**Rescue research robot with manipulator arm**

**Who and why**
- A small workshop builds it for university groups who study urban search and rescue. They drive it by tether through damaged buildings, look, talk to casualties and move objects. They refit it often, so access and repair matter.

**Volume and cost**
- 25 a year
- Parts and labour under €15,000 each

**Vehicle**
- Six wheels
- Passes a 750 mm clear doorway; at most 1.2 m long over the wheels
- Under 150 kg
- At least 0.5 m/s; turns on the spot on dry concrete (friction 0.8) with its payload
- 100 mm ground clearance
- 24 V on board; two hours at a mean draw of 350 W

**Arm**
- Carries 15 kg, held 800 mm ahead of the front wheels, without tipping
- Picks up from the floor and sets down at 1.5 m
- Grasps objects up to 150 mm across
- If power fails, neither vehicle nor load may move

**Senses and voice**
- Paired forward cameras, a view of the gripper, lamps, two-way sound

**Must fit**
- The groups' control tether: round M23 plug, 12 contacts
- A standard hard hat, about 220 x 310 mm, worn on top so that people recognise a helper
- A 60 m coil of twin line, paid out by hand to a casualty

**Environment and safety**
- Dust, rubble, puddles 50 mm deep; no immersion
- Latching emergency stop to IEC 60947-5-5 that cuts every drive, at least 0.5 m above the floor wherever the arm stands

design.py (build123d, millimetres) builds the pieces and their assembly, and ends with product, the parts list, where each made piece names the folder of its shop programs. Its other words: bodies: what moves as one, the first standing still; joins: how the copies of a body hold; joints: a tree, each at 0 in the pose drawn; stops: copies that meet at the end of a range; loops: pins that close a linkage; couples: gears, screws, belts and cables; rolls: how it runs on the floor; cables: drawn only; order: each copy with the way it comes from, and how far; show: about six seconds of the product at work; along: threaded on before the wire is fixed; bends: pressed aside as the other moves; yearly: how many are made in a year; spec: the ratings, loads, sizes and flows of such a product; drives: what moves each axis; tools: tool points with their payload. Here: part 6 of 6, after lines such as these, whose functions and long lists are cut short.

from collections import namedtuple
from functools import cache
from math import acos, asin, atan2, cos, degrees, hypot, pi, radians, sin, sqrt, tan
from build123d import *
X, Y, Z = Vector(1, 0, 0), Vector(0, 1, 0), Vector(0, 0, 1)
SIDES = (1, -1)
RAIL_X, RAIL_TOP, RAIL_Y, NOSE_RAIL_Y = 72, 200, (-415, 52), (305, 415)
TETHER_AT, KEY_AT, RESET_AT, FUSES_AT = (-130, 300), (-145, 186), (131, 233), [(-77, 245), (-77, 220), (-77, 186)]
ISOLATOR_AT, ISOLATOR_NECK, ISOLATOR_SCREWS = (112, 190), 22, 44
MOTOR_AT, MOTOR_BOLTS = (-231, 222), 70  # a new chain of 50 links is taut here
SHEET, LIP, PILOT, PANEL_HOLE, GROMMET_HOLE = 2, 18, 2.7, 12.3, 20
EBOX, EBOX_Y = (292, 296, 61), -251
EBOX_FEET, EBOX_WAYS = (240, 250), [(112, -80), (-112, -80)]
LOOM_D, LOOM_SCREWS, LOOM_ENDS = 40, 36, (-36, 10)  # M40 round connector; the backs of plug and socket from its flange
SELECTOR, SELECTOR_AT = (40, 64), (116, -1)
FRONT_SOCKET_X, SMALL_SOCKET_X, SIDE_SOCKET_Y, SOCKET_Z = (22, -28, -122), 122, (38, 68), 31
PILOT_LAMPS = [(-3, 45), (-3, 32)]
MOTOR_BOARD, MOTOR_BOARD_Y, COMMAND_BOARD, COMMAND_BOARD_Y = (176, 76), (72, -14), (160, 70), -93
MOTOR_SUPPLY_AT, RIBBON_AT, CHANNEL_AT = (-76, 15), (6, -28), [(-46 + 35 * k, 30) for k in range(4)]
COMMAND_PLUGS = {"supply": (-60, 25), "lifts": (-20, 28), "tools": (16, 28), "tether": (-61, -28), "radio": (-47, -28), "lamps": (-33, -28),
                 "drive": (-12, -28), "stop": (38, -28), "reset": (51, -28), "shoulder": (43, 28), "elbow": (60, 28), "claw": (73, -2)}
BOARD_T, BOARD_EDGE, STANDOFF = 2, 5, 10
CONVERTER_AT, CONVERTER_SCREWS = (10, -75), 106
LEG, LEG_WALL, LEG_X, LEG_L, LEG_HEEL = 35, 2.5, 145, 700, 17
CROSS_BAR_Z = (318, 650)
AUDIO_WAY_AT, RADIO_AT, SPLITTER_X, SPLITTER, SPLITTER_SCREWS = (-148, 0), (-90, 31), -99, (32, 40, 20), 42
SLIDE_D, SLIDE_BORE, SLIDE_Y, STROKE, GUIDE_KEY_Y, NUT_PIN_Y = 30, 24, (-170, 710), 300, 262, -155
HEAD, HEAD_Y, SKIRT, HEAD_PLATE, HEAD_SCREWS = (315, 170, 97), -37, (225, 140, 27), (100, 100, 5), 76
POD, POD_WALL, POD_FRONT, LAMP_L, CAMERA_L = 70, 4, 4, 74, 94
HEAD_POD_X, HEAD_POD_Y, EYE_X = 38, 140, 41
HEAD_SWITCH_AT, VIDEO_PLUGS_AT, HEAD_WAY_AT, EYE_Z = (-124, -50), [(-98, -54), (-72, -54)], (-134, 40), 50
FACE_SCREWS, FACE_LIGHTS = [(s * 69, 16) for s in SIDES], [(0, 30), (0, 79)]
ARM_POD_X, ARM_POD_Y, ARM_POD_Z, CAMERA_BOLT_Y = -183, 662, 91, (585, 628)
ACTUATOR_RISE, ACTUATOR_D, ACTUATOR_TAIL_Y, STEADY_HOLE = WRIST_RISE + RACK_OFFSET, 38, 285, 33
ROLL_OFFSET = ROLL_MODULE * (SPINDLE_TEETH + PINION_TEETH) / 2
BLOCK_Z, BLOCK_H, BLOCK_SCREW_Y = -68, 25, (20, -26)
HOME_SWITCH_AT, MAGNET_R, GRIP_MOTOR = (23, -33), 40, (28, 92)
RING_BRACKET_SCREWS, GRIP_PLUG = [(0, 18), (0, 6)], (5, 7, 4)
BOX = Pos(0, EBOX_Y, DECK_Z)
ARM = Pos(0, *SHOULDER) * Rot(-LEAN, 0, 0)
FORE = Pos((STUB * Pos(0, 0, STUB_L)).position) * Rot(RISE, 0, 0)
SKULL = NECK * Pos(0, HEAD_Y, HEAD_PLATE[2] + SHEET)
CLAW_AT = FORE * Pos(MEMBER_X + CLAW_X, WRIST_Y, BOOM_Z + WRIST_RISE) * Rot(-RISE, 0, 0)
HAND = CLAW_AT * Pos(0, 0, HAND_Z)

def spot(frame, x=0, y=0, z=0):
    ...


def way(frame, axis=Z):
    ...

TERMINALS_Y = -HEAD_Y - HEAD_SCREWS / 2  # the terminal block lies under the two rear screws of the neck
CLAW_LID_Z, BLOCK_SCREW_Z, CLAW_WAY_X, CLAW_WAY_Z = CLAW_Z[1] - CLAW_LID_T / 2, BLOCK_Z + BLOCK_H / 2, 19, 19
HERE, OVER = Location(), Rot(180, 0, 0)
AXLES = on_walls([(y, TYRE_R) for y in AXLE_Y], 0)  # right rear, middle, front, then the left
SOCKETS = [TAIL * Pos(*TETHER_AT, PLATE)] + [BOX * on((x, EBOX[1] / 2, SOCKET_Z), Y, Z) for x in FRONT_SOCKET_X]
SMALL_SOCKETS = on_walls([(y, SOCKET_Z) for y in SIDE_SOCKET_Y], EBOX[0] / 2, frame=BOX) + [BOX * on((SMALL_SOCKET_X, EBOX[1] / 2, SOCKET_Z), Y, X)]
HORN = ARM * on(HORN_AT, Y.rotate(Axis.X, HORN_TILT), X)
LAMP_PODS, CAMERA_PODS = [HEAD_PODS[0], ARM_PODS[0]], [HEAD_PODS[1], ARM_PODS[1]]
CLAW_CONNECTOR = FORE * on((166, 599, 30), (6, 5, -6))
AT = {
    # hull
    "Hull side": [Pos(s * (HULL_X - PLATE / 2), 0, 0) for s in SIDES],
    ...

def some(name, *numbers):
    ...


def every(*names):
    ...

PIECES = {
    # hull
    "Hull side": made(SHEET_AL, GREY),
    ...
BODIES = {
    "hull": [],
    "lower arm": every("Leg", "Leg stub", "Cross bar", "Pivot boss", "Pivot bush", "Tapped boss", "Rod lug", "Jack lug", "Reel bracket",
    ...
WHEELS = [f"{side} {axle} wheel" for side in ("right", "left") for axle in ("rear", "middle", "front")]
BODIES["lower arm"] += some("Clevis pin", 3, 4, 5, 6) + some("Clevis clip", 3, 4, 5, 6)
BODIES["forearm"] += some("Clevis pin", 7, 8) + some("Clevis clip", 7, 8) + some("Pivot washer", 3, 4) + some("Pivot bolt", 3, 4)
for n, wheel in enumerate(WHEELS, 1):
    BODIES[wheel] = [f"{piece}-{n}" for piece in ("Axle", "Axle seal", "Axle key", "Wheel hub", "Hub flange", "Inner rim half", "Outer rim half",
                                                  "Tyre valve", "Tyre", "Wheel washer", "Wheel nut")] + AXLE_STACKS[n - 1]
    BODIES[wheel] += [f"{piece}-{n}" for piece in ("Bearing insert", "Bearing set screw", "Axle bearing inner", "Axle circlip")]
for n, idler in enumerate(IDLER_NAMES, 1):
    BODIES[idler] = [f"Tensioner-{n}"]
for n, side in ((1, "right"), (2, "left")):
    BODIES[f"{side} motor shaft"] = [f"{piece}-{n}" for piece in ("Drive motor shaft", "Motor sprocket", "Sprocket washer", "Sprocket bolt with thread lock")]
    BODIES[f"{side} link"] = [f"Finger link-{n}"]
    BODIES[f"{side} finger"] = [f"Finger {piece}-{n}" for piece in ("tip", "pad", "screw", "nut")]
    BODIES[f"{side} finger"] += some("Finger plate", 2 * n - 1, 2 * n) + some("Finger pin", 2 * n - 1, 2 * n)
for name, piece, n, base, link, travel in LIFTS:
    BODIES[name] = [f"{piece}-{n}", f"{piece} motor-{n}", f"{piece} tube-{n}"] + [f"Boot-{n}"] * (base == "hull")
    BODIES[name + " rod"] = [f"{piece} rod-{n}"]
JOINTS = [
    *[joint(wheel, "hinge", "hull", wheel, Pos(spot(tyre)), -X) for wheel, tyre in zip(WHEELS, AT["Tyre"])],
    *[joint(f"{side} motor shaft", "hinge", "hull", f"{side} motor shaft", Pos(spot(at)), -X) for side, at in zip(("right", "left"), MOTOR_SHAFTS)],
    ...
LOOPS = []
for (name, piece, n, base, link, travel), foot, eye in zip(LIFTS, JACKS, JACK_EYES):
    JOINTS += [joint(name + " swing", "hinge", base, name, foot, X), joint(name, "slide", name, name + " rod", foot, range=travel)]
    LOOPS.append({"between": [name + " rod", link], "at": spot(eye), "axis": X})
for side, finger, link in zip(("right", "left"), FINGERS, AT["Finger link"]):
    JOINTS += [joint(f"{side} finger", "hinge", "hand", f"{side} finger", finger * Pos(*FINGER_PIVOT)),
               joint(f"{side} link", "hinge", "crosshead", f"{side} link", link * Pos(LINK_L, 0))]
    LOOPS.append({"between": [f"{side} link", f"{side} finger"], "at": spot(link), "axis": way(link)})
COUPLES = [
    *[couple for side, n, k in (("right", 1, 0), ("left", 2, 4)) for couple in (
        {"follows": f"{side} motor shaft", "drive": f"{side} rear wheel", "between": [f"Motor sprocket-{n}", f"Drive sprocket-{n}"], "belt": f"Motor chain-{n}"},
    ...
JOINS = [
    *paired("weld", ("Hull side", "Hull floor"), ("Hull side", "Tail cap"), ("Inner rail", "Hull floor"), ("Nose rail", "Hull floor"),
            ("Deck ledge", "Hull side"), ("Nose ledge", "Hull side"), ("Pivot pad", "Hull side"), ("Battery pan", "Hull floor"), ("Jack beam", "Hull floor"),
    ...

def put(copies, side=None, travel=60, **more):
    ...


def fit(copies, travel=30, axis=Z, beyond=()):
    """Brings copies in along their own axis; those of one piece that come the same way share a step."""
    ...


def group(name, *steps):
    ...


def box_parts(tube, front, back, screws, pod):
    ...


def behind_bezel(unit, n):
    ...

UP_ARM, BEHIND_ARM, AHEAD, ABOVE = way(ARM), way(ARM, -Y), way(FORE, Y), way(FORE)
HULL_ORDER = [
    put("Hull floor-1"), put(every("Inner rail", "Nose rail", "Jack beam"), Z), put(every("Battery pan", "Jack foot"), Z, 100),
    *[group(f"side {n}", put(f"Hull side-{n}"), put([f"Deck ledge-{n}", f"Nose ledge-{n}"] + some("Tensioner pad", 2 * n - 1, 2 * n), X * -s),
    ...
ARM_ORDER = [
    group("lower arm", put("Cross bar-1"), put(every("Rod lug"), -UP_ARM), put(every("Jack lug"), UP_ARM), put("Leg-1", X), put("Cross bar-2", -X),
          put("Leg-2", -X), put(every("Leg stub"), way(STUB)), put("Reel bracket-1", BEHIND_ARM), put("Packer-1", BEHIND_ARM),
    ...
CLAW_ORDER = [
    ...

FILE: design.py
    # The rotor's lead is plugged in with the slip ring held over the open housing; then its fork is lowered on to the pin, in plain sight.
    group("slip ring", put("Slip ring bracket-1"), put(every("Slip ring", "Slip ring rotor"), -Z), fit(every("Slip ring screw"))),
    put("Grip motor plug-1", Z), put("@slip ring", Z), fit(every("Slip ring bracket screw")), put("Claw lid-1", Z), fit(every("Claw lid screw")),
    group("crosshead", put("Crosshead-1"), put(every("Finger link"), -Z), fit(every("Crosshead pin"))), put("@crosshead", -Z, 40),
    *[fit([f"Finger pin-{2 * n - 1}", f"Finger plate-{2 * n - 1}"])
      + fit([f"Finger pin-{2 * n}", f"Finger tip-{n}", f"Finger plate-{2 * n}"], 30, -Z) for n in (1, 2)],
    fit(every("Finger pad", "Finger screw", "Finger nut", "Finger sleeve", "Cheek", "Cheek screw", "Stay washer", "Stay screw", "Stay nut"), 45),
]
FITTINGS_ORDER = [
    group("junction box", put("Junction box-1"), fit(every("Junction grommet"), 10, -Z),
          fit(every("Junction tab", "Junction tab screw") + some("Bonding screw", 1, 2))), put("@junction box", ABOVE),
    fit(every("Terminal strip", "Junction box screw", "Junction lid", "Junction lid screw"), 60),
    group("head lamp", box_parts("Lamp box-1", "Box front-1", "Box back-1", every("Lamp box screw")[:4], LAMP_PODS[0]), behind_bezel("Lamp-1", 1)),
    group("arm lamp", box_parts("Lamp box-2", "Box front-2", "Box back-2", every("Lamp box screw")[4:], LAMP_PODS[1]), behind_bezel("Lamp-2", 2)),
    group("head camera face", put("Box face-1"), put("Eye camera-3", -Y), put("Dark lens ring-1", Y)),
    group("head camera", box_parts("Camera box-1", "@head camera face", "Box back-3", every("Camera box screw")[:4], CAMERA_PODS[0])),
    group("arm camera", box_parts("Camera box-2", "Box front-3", "Box back-4", every("Camera box screw")[4:], CAMERA_PODS[1]), behind_bezel("Arm camera-1", 3)),
    group("camera stack", put("Camera bracket-1"), put("@arm camera", -X), put("@arm lamp", -X),
          fit(every("Box mounting screw")[4:] + every("Long box grommet"))),
    put("@camera stack", ABOVE), fit(every("Camera bracket bolt", "Camera bracket nut"), 50),
    group("head", put("Head skirt-1"), put("Head box-1", Z), fit(every("Head grommet"), 10, -Z), fit(every("Video coupler") + ["Bonding screw-3"]),
          fit(every("Video coupler nut"), beyond=[X * -40, Z * 120]), fit(some("Eye camera", 1, 2), axis=-Z),
          fit(every("Head face", "Head face screw", "Face light", "Face light nut", "Lens ring"))),
    put("@head", Z, 100), fit(every("Head terminals", "Head screw"), 120),
    group("head lid", put("Head lid-1"), put("@head lamp", Z), put("@head camera", Z),
          fit(every("Box mounting screw")[:4] + every("Box grommet", "Lamp switch", "Lamp switch nut"))),
    put("@head lid", Z), fit(every("Head lid screw", "Box blanking screw")), put("Hard hat-1", Z, 100),
    group("audio box", put("Audio box-1"), fit(some("Audio clinch nut", 1, 2, 3, 4)),
          fit(some("Audio clinch nut", 5, 6), beyond=[UP_ARM * -40, BEHIND_ARM * 80]),
          fit(["Audio grommet-1"], 10, -Z), fit(every("Audio cleat", "Audio cleat screw"), 20), fit(every("Stop button", "Stop button nut"), 45),
          fit(every("Amplifier", "Amplifier screw", "Radio", "Radio screw"), 20)),
    put("@audio box", BEHIND_ARM), fit(every("Audio box screw"), 100),
    fit(every("Audio lid", "Audio lid screw", "Right horn bracket", "Left horn bracket", "Horn fork screw", "Placard")),
    put("Horn-1", BEHIND_ARM, 150), fit(every("Horn screw")),
    fit(every("Microphone", "Microphone screw", "Cable splitter", "Cable splitter screw"), 45),
    group("reel crank", put("Reel disc-2"), fit(every("Reel crank", "Reel crank screw"))),
    group("reel", put("Reel core-1"), put("Reel disc-1", -X), put("@reel crank", X), fit(every("Reel screw")), put("Reel wire-1", in_place="wound")),
    put("Reel spindle-1", X), put("@reel", X, 90), fit(every("Reel wave washer", "Reel washer", "Reel bolt"), 95),
    group("transmitter", put("Transmitter-1"), put("Transmitter bracket-1", -X), fit(every("Transmitter screw"))), put("@transmitter", X, 30),
    put("Aerial bracket-1", -X, 30), fit(every("Bracket screw"), 20), fit(every("Bracket nut"), 12),
    fit(every("Mast plate", "Mast plate screw", "Mast", "Aerial", "Aerial nut"), 20),
    fit(every(*[f"{duty} plug" for duty in ("Tether", "Claw", "Arm", "Transmitter", "Converter", "Audio", "Accessory")]), 15),
    *[group(f"wheel {n}", put(f"Wheel hub-{n}"), fit([f"{piece}-{n}" for piece in ("Outer rim half", "Inner rim half", "Hub flange")], 70),
            fit([f"Tyre valve-{n}"], 35, -Z), put(f"Tyre-{n}", in_place="opened"))
      + put(f"@wheel {n}", way(axle), 120) for n, axle in enumerate(AXLES, 1)],
    fit(every("Wheel washer", "Wheel nut"), 40), put(every("Cable tie"), in_place="tied"),
    put("Claw connector-1", X),  # it is threaded on the claw's leads
]


# ================================================================ wiring
def cable(d, colour, *legs):
    """A cable along the corners of its legs, each corner rounded as widely as its neighbours allow."""
    corners, through = sum(legs, []), []
    for k, ((near, a), (far, b)) in enumerate(zip(corners, corners[1:])):
        along, first, last = (b - a).normalized(), k == 0, k == len(corners) - 2
        if (b - a).length > BEND_REACH * (2.4 - first - last):
            through += [[near, a + along * (BEND_REACH * (not first)), along], [far, b - along * (BEND_REACH * (not last)), along]]
        else:
            through.append([near, a, along] if first else [far, b, along] if last else [near, (a + b) / 2, along])
    return {"d": d, "finish": colour + " plastic", "through": through}


def run_on(body, frame):
    return lambda *points: [(body, spot(frame, *point)) for point in points]


BEND_REACH, LOOM_Z, MOTOR_TAIL_Y = 45, 46, MOTOR_AT[0] + 240
RAIL_BERTH = 20
in_hull, in_box, on_arm, on_forearm = run_on("hull", HERE), run_on("hull", BOX), run_on("lower arm", ARM), run_on("forearm", FORE)
in_head, on_slide, in_claw = run_on("forearm", SKULL), run_on("slide", FORE), run_on("wrist", CLAW_AT)


def from_pad(at, board_y):
    return in_box(*[(at[0], board_y + at[1], z) for z in (STANDOFF + BOARD_T, 16, LOOM_Z)])


def from_command(plug):
    return from_pad(COMMAND_PLUGS[plug], COMMAND_BOARD_Y)


def from_channel(board, n):
    return from_pad(CHANNEL_AT[n], MOTOR_BOARD_Y[board])


def from_selector(x, y):
    return in_box(*[(SELECTOR_AT[0] + x, SELECTOR_AT[1] + y, z) for z in (STANDOFF + 12, STANDOFF + 14, LOOM_Z)])


def into_socket(socket, behind=14):
    return run_on("hull", socket)((0, 0, -behind - 18), (0, 0, -behind))


def to_front(n):
    return in_box((FRONT_SOCKET_X[n - 1], 90, LOOM_Z)) + into_socket(SOCKETS[n])


def from_plug(socket, length=64, x=0, y=0):
    return run_on("hull", socket)((x, y, length), (x, y, length + 35))


def into_audio_box(x, z):
    return on_arm((x, 5, z), (x, -20, z), (x, -66, z), (-100, -56, z - 15), (-44, -52, z - 15))


def along_hull(x):
    return in_hull((x, 272, 214), (x, 225, 214), (x, 190, 290), (x, 110, 299), (x, -250, 299), (x + 34, -290, 299), (x + 34, -375, 299))


def through_loom(d, colour, side, contact, in_the_box, drop, in_the_hull):
    """A lead in two lengths, which meet at a contact of the right or left loom connector."""
    x, y = EBOX_WAYS[side][0] + contact[0], EBOX_WAYS[side][1] + contact[1]
    plug, socket = [SHEET + z for z in LOOM_ENDS]
    return [cable(d, colour, in_the_box, in_box((x, y, LOOM_Z), (x, y, socket))), cable(d, colour, in_box((x, y, plug), (x, y, plug - drop)), in_the_hull)]


def to_isolator(stud):
    return in_hull(*[(ISOLATOR_AT[0] + 14 * stud, y, ISOLATOR_AT[1]) for y in (-378, -409)])


def to_fuse(n):
    """The lowest holder stands behind the inner rail, so its leads come in from the side, clear of the rail's edge."""
    x, z = FUSES_AT[n]
    return in_hull((x - RAIL_BERTH * (z < RAIL_TOP), -395, z), (x, -429, z))


def round_battery(z):
    return in_hull((-100, -428, z), (80, -428, z), (126, -378, z - 10)) + to_isolator(1)


def from_splitter(x, z):
    return on_arm(*[(SPLITTER_X + x, LEG / 2 + SPLITTER[2] + out, CROSS_BAR_Z[0] + z) for out in (0, 35)])


def to_head(k):
    return on_arm((k - 17, 100, 330), (k - 17, 190, 400), (k - 17, 60, 480), (k, -12, 529), (k - 5, -64, 589), (k - 25, -116, 661), (k - 35, -190, 725))


def from_terminals(x):
    return in_head((x, TERMINALS_Y + 15, 12), (x, TERMINALS_Y + 45, 12))


def under_forearm(y, z):
    """Out of the junction box, and down in a loop that feeds the extension."""
    return on_forearm((18, y, z), (40, y, z), (76, y, z), (76, y, z - 36), (72, y, -150), (72, y + 60, -150)) + on_slide((72, y + 75, 40))


RIGHT, LEFT = 0, 1
CABLES = [
    # batteries, isolator, main fuse, contactor and wheel drive; the plus lead has a bight that lets the front battery slide back
    cable(8, "black", in_hull((42, -243, 294), (42, -168, 294))),
    cable(8, "red", in_hull((42, -22, 294), (42, 25, 294), (-5, 35, 240), (-5, 45, 165), (-5, 215, 165), (122, 220, 221), (122, 288, 221))),
    cable(8, "red", in_hull((98, 288, 221), (98, 240, 221), (-98, 235, 239), (-98, 328, 239))),
    cable(8, "red", in_hull((-122, 328, 239), (-122, 215, 239), (-35, 215, 216), (-35, 282, 216))),
    cable(8, "black", in_hull((49, -381, 294), (98, -381, 294)), to_isolator(-1)),
    cable(8, "black", in_hull((-21, 282, 216), (-21, 220, 216), (-28, 160, 300), (-28, -404, 300), (110, -404, 300), (126, -378, 250)), to_isolator(1)),
    cable(8, "black", in_hull((7, 282, 216), (7, 200, 216), (125, 190, 250), (125, 70, 250), (112, 45, 250), (112, MOTOR_TAIL_Y, 250))),
    cable(8, "black", in_hull((-7, 282, 216), (-7, 195, 216), (-150, 190, 255), (-150, 65, 255), (-112, 35, 255), (-112, MOTOR_TAIL_Y, 250))),
    # each feeder is fused beside the contactor's stud; the light one runs on to the three panel fuses
    *[cable(5, "red", in_hull((x, 328, 239), (x, 295, 239), (x, 295, 223))) for x in (-98, -122)],
    cable(4, "red", along_hull(-103), to_fuse(0)),
    *[cable(3, "red", to_fuse(n)[::-1], to_fuse(n + 1)) for n in (0, 1)],
    # key switch, the boards' supplies and the charging socket
    *[cable(3, "red", to_fuse(n)[::-1], in_hull((-145, -395, 225 - 15 * n), (-145, -431, 186))) for n in (0, 1)],
    *through_loom(3, "red", LEFT, (-12, 0), from_command("supply"), 45, in_hull((-142, -395, 215), (-145, -431, 186))),
    *through_loom(3, "black", LEFT, (-9, -9), from_command("supply"), 20, round_battery(261)),
    *[lead for y, x, feeder in zip(MOTOR_BOARD_Y, (4, 10), (-117, -110)) for lead in
      through_loom(5, "red", LEFT, (x, 2), from_pad(MOTOR_SUPPLY_AT, y), 55, in_hull((x - 108, -375, 226)) + along_hull(feeder)[::-1])
      + through_loom(5, "black", LEFT, (x, -7), from_pad(MOTOR_SUPPLY_AT, y), 17 + x, round_battery(264 - x))],
    *through_loom(4, "red", LEFT, (-5, -2), into_socket(SOCKETS[3])[::-1], 40, to_fuse(2)),
    *through_loom(4, "black", LEFT, (-2, -12), into_socket(SOCKETS[3])[::-1], 15, round_battery(266)),
    # commands, pilot lamps, the stop circuit and the tether
    *[cable(1, "grey", from_command(plug), from_pad(RIBBON_AT, y)[::-1]) for plug, y in zip(("tools", "lifts"), MOTOR_BOARD_Y)],
    *[cable(2, "red", from_command("lamps"), in_box((x, 90, LOOM_Z), (x, 120, z), (x, EBOX[1] / 2 - SHEET - 5, z))) for x, z in PILOT_LAMPS],
    *through_loom(3, "grey", LEFT, (-9, 8), from_command("tether"), 30, in_hull((-140, -400, 255)) + into_socket(SOCKETS[0])),
    *through_loom(2, "white", RIGHT, (4, -10), from_command("reset"), 45, in_hull(*[(RESET_AT[0], y, RESET_AT[1]) for y in (-390, -429)])),
    cable(2, "yellow", from_command("stop"), in_box((-85, 30, LOOM_Z)), into_socket(SMALL_SOCKETS[2], 16)),
    cable(3, "yellow", on_arm((-44, -52, 305), (-100, -52, 305), (-166, -53.5, 318), (-166, -53.5, 332))),

    *through_loom(2, "yellow", RIGHT, (12, -4), from_command("drive"), 15,
                  in_hull((140, -298, 266), (142, -298, 298), (142, 170, 298), (-70, 265, 260), (-70, 352, 225), (-88, 352, 225))),
    *through_loom(2, "blue", RIGHT, (11, 4), from_command("drive"), 15,
                  in_hull((123, -298, 266), (123, -298, 298), (123, 160, 298), (-68, 255, 255), (-68, 366, 222), (-88, 366, 222))),
    *through_loom(2, "grey", RIGHT, (6, 10), from_command("drive"), 15,
                  in_hull((118, -298, 266), (118, -298, 298), (118, 160, 298), (35, 250, 255), (35, 282, 218))),
    cable(10, "black", from_plug(SOCKETS[0]), in_hull((-140, -610, 290), (-190, -670, 170), (-200, -690, 5), (-200, -800, 5))),
    # 12 V for cameras, lamps, audio and the transmitter
    *[cable(4, "black", in_box((CONVERTER_AT[0] + s * 20, -10, 78), (CONVERTER_AT[0] + s * 20, 105, 78), (s * 222, 105, 70)), from_plug(socket, 38)[::-1])
      for s, socket in zip(SIDES, SMALL_SOCKETS[1::2])],
    *[lead for colour, contact, drop, supply in
      (("red", (-11, -2), 30, in_hull((85, -428, 248), (-110, -428, 272), (-140, -400, 200), (-145, -431, 186))), ("black", (2, -2), 60, to_isolator(1)))
      for lead in through_loom(3, colour, RIGHT, contact, into_socket(SMALL_SOCKETS[1], 16)[::-1] + in_box((85, 60, LOOM_Z)), drop, supply)],
    *[cable(3, "orange", into_socket(SMALL_SOCKETS[3], 16)[::-1], in_box(*over), into_socket(SMALL_SOCKETS[n], 16))
      for n, over in ((0, [(-85, 60, LOOM_Z), (85, 40, LOOM_Z)]), (2, []))],
    cable(3, "orange", into_socket(SMALL_SOCKETS[3], 16)[::-1], in_box((-85, 64, LOOM_Z), (-28, 60, LOOM_Z)), to_front(2)),
    # video and sound: from the forearm, the head and the amplifier through the selector, to the tether and the transmitter
    *[cable(3, "black", from_selector(x, 12), in_box((SELECTOR_AT[0] + x, 40, LOOM_Z), (FRONT_SOCKET_X[n - 1], 45, LOOM_Z)), to_front(n))
      for n, x in ((1, 0), (2, -10))],
    *[cable(3, "black", from_selector(10 * s, 0), in_box((s * 85, 12, LOOM_Z), (s * 85, 38, LOOM_Z)), into_socket(socket, 16))
      for s, socket in zip(SIDES, SMALL_SOCKETS[::2])],
    *through_loom(3, "black", RIGHT, (-6, -9), from_selector(0, -12), 15, in_hull((100, -420, 270), (60, -430, 302), (-100, -400, 302)) + into_socket(SOCKETS[0])),
    # service socket, radio and transmitter
    cable(3, "grey", from_command("tether"), in_box((122, 50, LOOM_Z)), into_socket(SMALL_SOCKETS[4], 16)),
    cable(3, "grey", from_command("radio"), in_box((-85, 38, LOOM_Z)), into_socket(SMALL_SOCKETS[2], 16)),
    cable(6, "black", from_plug(SMALL_SOCKETS[0], 38), in_hull((240, -270, 375), (214, -310, 420), (214, -345, 420))),
    cable(5, "black", in_hull((214, -391, 615), (214, -395, 665), (150, -426, 660), (105, -445, 630), (90, -458, 450), (120, -418, 450),
                              (88, -455, 590), (104, -435, 618), (116, -415, 590), (100, -440, 462), (-70, -472, 462), (-115, -472, 462))),
    # the four jacks, each with its potentiometer
    *through_loom(5, "black", RIGHT, (-6, 6), from_channel(1, 3), 22,
                  in_hull((78, -295, 259), (78, -295, 302), (80, -140, 302), (25, -78, 299), (25, 30, 299), (32, 65, 232))),
    *through_loom(5, "black", LEFT, (0, 10), from_channel(1, 0), 22,
                  in_hull((-140, -295, 259), (-140, -295, 298), (-132, 10, 298), (-118, 30, 267), (-118, 64, 233))),
    *[cable(3, "grey", from_command("shoulder"), in_box((x, y + 6, LOOM_Z), (x, y + 6, SHEET + LOOM_ENDS[1]))) for x, y in EBOX_WAYS],
    *[cable(3, "red", from_channel(1, n), to_front(2)) for n in (1, 2)],
    # one cable leaves the plug, and is split on the cross bar for the elbow jacks, the extension and the head
    cable(11, "black", from_plug(SOCKETS[2]), in_hull((-32, 5, 425), (SPLITTER_X, -150, 590)), on_arm((SPLITTER_X, 28, 225), (SPLITTER_X, 28, 298))),
    cable(5, "red", from_splitter(9, 12), on_arm((17, 70, 368), (17, 35, 401))),
    cable(5, "red", from_splitter(0, 12), on_arm((-103, 70, 368), (-103, 35, 401))),
    # extension, wrist and claw
    cable(3, "yellow", from_channel(0, 0), in_box((-46, 60, LOOM_Z), (-20, 60, LOOM_Z)), to_front(2)),
    *[cable(3, "grey", from_channel(0, n), in_box((x, 70, LOOM_Z), (x, 45, LOOM_Z), (22, 45, LOOM_Z)), to_front(1))
      for n, x in ((1, -11), (2, 48), (3, 59))],
    *[cable(3, "grey", from_command(plug), to_front(n)) for plug, n in (("claw", 1), ("elbow", 2))],
    cable(5, "yellow", from_splitter(-9, 12), on_arm((-140, 160, 420), (-140, 45, 505), (-105, 5, 520), (-110, -50, 552), (-60, -160, 560)),
          on_forearm((61, -320, 5), (61, -283, 42))),
    cable(9, "grey", from_plug(SOCKETS[1]), in_hull((22, 78, 330), (112, 82, 338), (105, -10, 410), (45, -90, 465), (30, -220, 600)),
          on_arm((115, 50, 300), (115, 35, 600), (100, 30, 700)), on_forearm((95, 170, -35), (-85, 260, -20), (-135, 256, 20), (-135, 256, 96), (-38, 254, 96))),
    cable(4, "red", under_forearm(252, 98), on_slide((68, 300, 130), (85, 250, 135), (102, 250, 103), (102, ACTUATOR_TAIL_Y, 103))),
    cable(3, "yellow", under_forearm(260, 99), on_slide((66, 305, 124), (80, 256, 128), (97, 256, 95), (97, ACTUATOR_TAIL_Y, 95))),
    *[cable(3, "white", under_forearm(256 + 3 * s, 93), on_slide((75, 380, 38), (148 + s, 420, 38), (148 + s, 450, 58), (148 + s, 560, 58)),
            run_on("slide", CLAW_CONNECTOR)((s, 0, -25), (s, 0, 24), (s, 0, 40), (s, 0, 96)), in_claw((78, -75, -96), (60, -85, -16)),
            in_claw((CLAW_WAY_X + 25, -100, CLAW_WAY_Z), (CLAW_WAY_X + s, -90, CLAW_WAY_Z), (CLAW_WAY_X + s, y, CLAW_WAY_Z), end))
      for s, y, end in ((-1.5, -52, (15, -ROLL_OFFSET, CLAW_WAY_Z)), (1.5, -30, (9.9, -9.9, CLAW_WAY_Z)))],
    cable(2, "grey", in_claw((*HOME_SWITCH_AT, BLOCK_Z + BLOCK_H + 4), (*HOME_SWITCH_AT, 4), (13, -33.5, 4))),
    # the rotor's flat lead lies slack round the grip motor's plug
    cable(1, "white", run_on("hand", AT["Grip motor plug"][0])((0, GRIP_PLUG[1] / 2, 2), (0, 11, 2), (-10, 11, 2), (-10, -11, 4), (0, -11, 6), (0, -4, 6))),
    # cameras and lamps: the black cable brings 12 V to the head's terminals and takes the top camera's video, the red one feeds the lamp
    cable(7, "black", from_splitter(8, 1), to_head(-2), in_head((-42, -134, -45), (-42, -134, 35), (0, -70, 12), (0, TERMINALS_Y - 15, 12))),
    cable(4, "red", from_splitter(-8, 1), to_head(4), in_head((-36, -134, -45), (-36, -134, 40), (50, -124, 35), (50, -124, 75))),
    *[cable(3, "black", from_splitter(6 * s, -11), to_head(9.5 + 1.5 * s), in_head((-10, x - 10, -76), (-y, x, -76), (-y, x, -64)))
      for s, (x, y) in zip(SIDES, VIDEO_PLUGS_AT)],
    *[cable(4, colour, from_plug(SMALL_SOCKETS[3], 38), in_hull((-225, k - 300, 440)), on_arm((-167, k, 80), (-167, k, 700), (-167, k, 750)),
            on_forearm((-125, -40, 45 + k), (-125, 205, 45 + k), (-125, 259, 96 + k), (-80, 259, 96 + k), (-38, 259, 96 + k)))
      for colour, k in (("red", 2.2), ("white", -2.2))],
    cable(3, "red", in_head((50, -124, 75), (50, -124, 50), (HEAD_POD_X, 105, 60), (HEAD_POD_X, 105, 110), (HEAD_POD_X, 105, 126))),
    cable(3, "black", from_terminals(-4), in_head((-HEAD_POD_X, 105, 75), (-HEAD_POD_X, 105, 134), (-HEAD_POD_X, 124, 134))),
    *[cable(3, "red", from_terminals(20 * s), in_head((s * EYE_X, 90, EYE_Z), (s * EYE_X, 139.5, EYE_Z))) for s in SIDES],
    *[cable(3, "red", from_terminals(4), in_head((x, 90, z), (x, HEAD[0] / 2 + SHEET - 16, z))) for x, z in FACE_LIGHTS],
    *[cable(3, "black", in_head((-y, x, 14), (-y, x, 40), (s * EYE_X, 90, EYE_Z - 8), (s * EYE_X, 139.5, EYE_Z - 8))) for s, (x, y) in zip(SIDES, VIDEO_PLUGS_AT)],
    *[cable(3, colour, on_forearm((-38, 261, z), (-55, 261, z), (-105, 261, z), (-80, 470, 75), (-85, 560, pod + 15), (-110, 627, pod), (end, 627, pod)))
      for colour, z, pod, end in (("yellow", 94, ARM_POD_Z, -162), ("red", 98, ARM_POD_Z + POD, -175))],
    # audio and radio: the yellow cable holds 12 V, the sound, the radio's RS-485 and the stop button's loop
    cable(5, "yellow", from_plug(SMALL_SOCKETS[2], 38), in_hull((-215, -330, 430)), on_arm((-182, 10, 90)), into_audio_box(-176, 309)),
    cable(4, "black", in_hull((-225, -432, 392), (-225, -432, 360), (-200, -370, 360)), on_arm((-190, 30, 60)), into_audio_box(-182, 309)[:2],
          on_arm((-182, -80, 309), (-130, -80, 343), (-130, -56.5, 343))),
    cable(3, "yellow", on_arm((-98, -49, 339), (-80, -49, 339), (-62, -52, 315), (-44, -52, 315))),
    cable(3, "#c9a79b", run_on("lower arm", HORN)((0, 0, -25), (0, 0, -55)), on_arm((-85, -125, 290), (-125, -112, 232), (-160, -90, 232),
          (-190, 5, 232)), into_audio_box(-182, 315)),
    cable(3, "grey", on_arm((180, -10, 636), (180, 0, 535), (180, 24, 535), (180, 36, 628), (172, 12, 628), (167, 0, 585), (167, 0, 520), (167, -45, 505),
                            (110, -45, 505), (100, -70, 386), (-176, -60, 386), (-176, 5, 386)), into_audio_box(-176, 315)),
    *[cable(2.5, "white", on_arm((205 + k, -93, 496.5), (205 + k, -50, 500), (215, 20, 520 + k), (225, 91, 556 - k), (238, 170, 598 + k),
                                 (225, 116, 650 - k), (205, 55, 660 + k), (185, 0, 715), (180, -10 + k, 674))) for k in (-2, 2)],
]

product = {
    "name": "Six-wheeled rescue research robot with manipulator arm",
    "yearly": 25,
    "pieces": {name: piece if "bought" in piece else {"folder": name.lower().replace(" ", "_"), **piece} for name, piece in PIECES.items()},
    "bodies": BODIES,
    "joins": JOINS,
    "joints": JOINTS,
    "loops": LOOPS,
    "couples": COUPLES,
    "stops": [{"joint": "extension", "at": at, "between": ["Slide tube-1", "Guide key-1"]} for at in (0, STROKE)],
    "bends": [[f"Boot-{n}", f"Boot plate-{n}"] for n in (1, 2)] + [[f"Axle seal-{n}", f"Bearing housing-{n}"] for n in range(1, 7)],
    "rolls": {"along": Y, "wheels": [[wheel, f"Tyre-{n}"] for n, wheel in enumerate(WHEELS, 1)]},
    "drives": [
        {"joint": "right rear wheel", "by": ["Right drive motor-1", "Drive motor shaft-1"], "rated": 74, "peak": 115, "speed": 210, "brake": True},
        {"joint": "left rear wheel", "by": ["Left drive motor-1", "Drive motor shaft-2"], "rated": 74, "peak": 115, "speed": 210, "brake": True},
        # the jacks could give 2200 and 820 N m; the motor board's current limits hold every arm drive to its peak
        {"joint": "shoulder", "by": ["Shoulder jack-1", "Shoulder jack rod-1"], "rated": 900, "peak": 1800, "speed": 3, "brake": True},
        {"joint": "elbow", "by": ["Elbow jack-1", "Elbow jack rod-1"], "rated": 400, "peak": 650, "speed": 8, "brake": True},
        {"joint": "extension", "by": ["Extension gearbox-1", "Lead screw-1"], "rated": 1000, "peak": 1400, "speed": 20},
        {"joint": "wrist pitch", "by": ["Wrist actuator-1", "Wrist actuator rod-1"], "rated": 50, "peak": 55, "speed": 15},
        {"joint": "claw roll", "by": ["Roll motor-1", "Roll motor shaft-1"], "rated": 13, "peak": 18, "speed": 30},
        {"joint": "grip", "by": ["Grip motor-1", "Grip screw-1"], "rated": 2800, "peak": 3300, "speed": 3},
    ],
    "tools": [{"on": "Finger tip-1", "at": spot(HAND, 18, 0, -142), "payload_kg": 15}],
    # Rails: 24 V, 80 A from two batteries in series, through the main fuse and the contactor, to the drive controller (2 x 40 A);
    #   24 V, 30 A from the contactor through a blade fuse to each motor board; 24 V, 10 A ahead of the contactor through a blade fuse to the
    #   three panel fuses: 2 A and one pole of the key to the command board and the contactor's coil (0.7 A), 4 A and the other pole to the
    #   converter (2.3 A), 5 A to the charging socket (3.5 A); 12 V, 4 A from the converter to cameras, lamps, selector, amplifier, radio and
    #   transmitter; 5 V, 1 A on the command board.
    #   Every return passes the isolator. Only 5 V signals join the command board to the motor boards, so the key always drops the contactor.
    # Wheel motors (19 A, 30 A peak) and their brakes: the drive controller's motor and brake outputs, one 8 mm cable each.
    # Rear motor board, 23 A at most: shoulder jacks on channels 1 and 4 (black cables), elbow jacks on 2 and 3 (red), each limited to 5.8 A.
    # Front motor board, 12 A at most: extension (limited to 5.1 A, yellow cable); wrist (2.95 A), roll (1.05 A) and grip (2.4 A) by the grey
    #   cable to the junction box, then the red and the two white leads, the grip's over the slip ring.
    # The jacks' load brakes are mechanical; the actuators' limit switches lie in their motor leads.
    # Potentiometers (all four jacks, extension, wrist), encoders (roll, grip) and the home switch: cores of their motors' cables, to the command
    #   board's shoulder, elbow and claw plugs. It keeps the two jacks of a joint in step by their pulse widths, and stops both if they differ by 2 mm.
    # Stop button: two cores of the yellow audio cable, to the command board's stop plug. Its loop feeds a self-holding relay and, through
    #   that, the contactor's coil (yellow wire; the blue one returns through the watchdog's output), so it cuts every drive. Releasing it starts
    #   nothing: the reset button (white cable) must pull the relay in again. The controller reads loop and relay, drops all commands at a stop,
    #   and closes the contactor only at a fresh start from the console with its levers at rest.
    "cables": CABLES,
    "order": sum(HULL_ORDER + ARM_ORDER + CLAW_ORDER + FITTINGS_ORDER, []),
    "show": [
        {"move": {"roll": 400}, "seconds": 1.2},
        {"move": {"shoulder": -35, "elbow": -10, "wrist pitch": 110, "grip": 12}, "seconds": 1.6},
        {"move": {"extension": 250}, "seconds": 0.8},
        {"move": {"grip": 0}, "seconds": 0.6},
        {"move": {"shoulder": -10, "elbow": 15, "extension": 0, "claw roll": 90}, "seconds": 1.5},
        {"move": {"roll": 0, "shoulder": 0, "elbow": 0, "wrist pitch": 0, "claw roll": 0}, "seconds": 1.3},
    ],
    "spec": {"grams": 120000, "size": [650, None, None], "volts": 24, "watts": 350, "run_hours": 2},
}
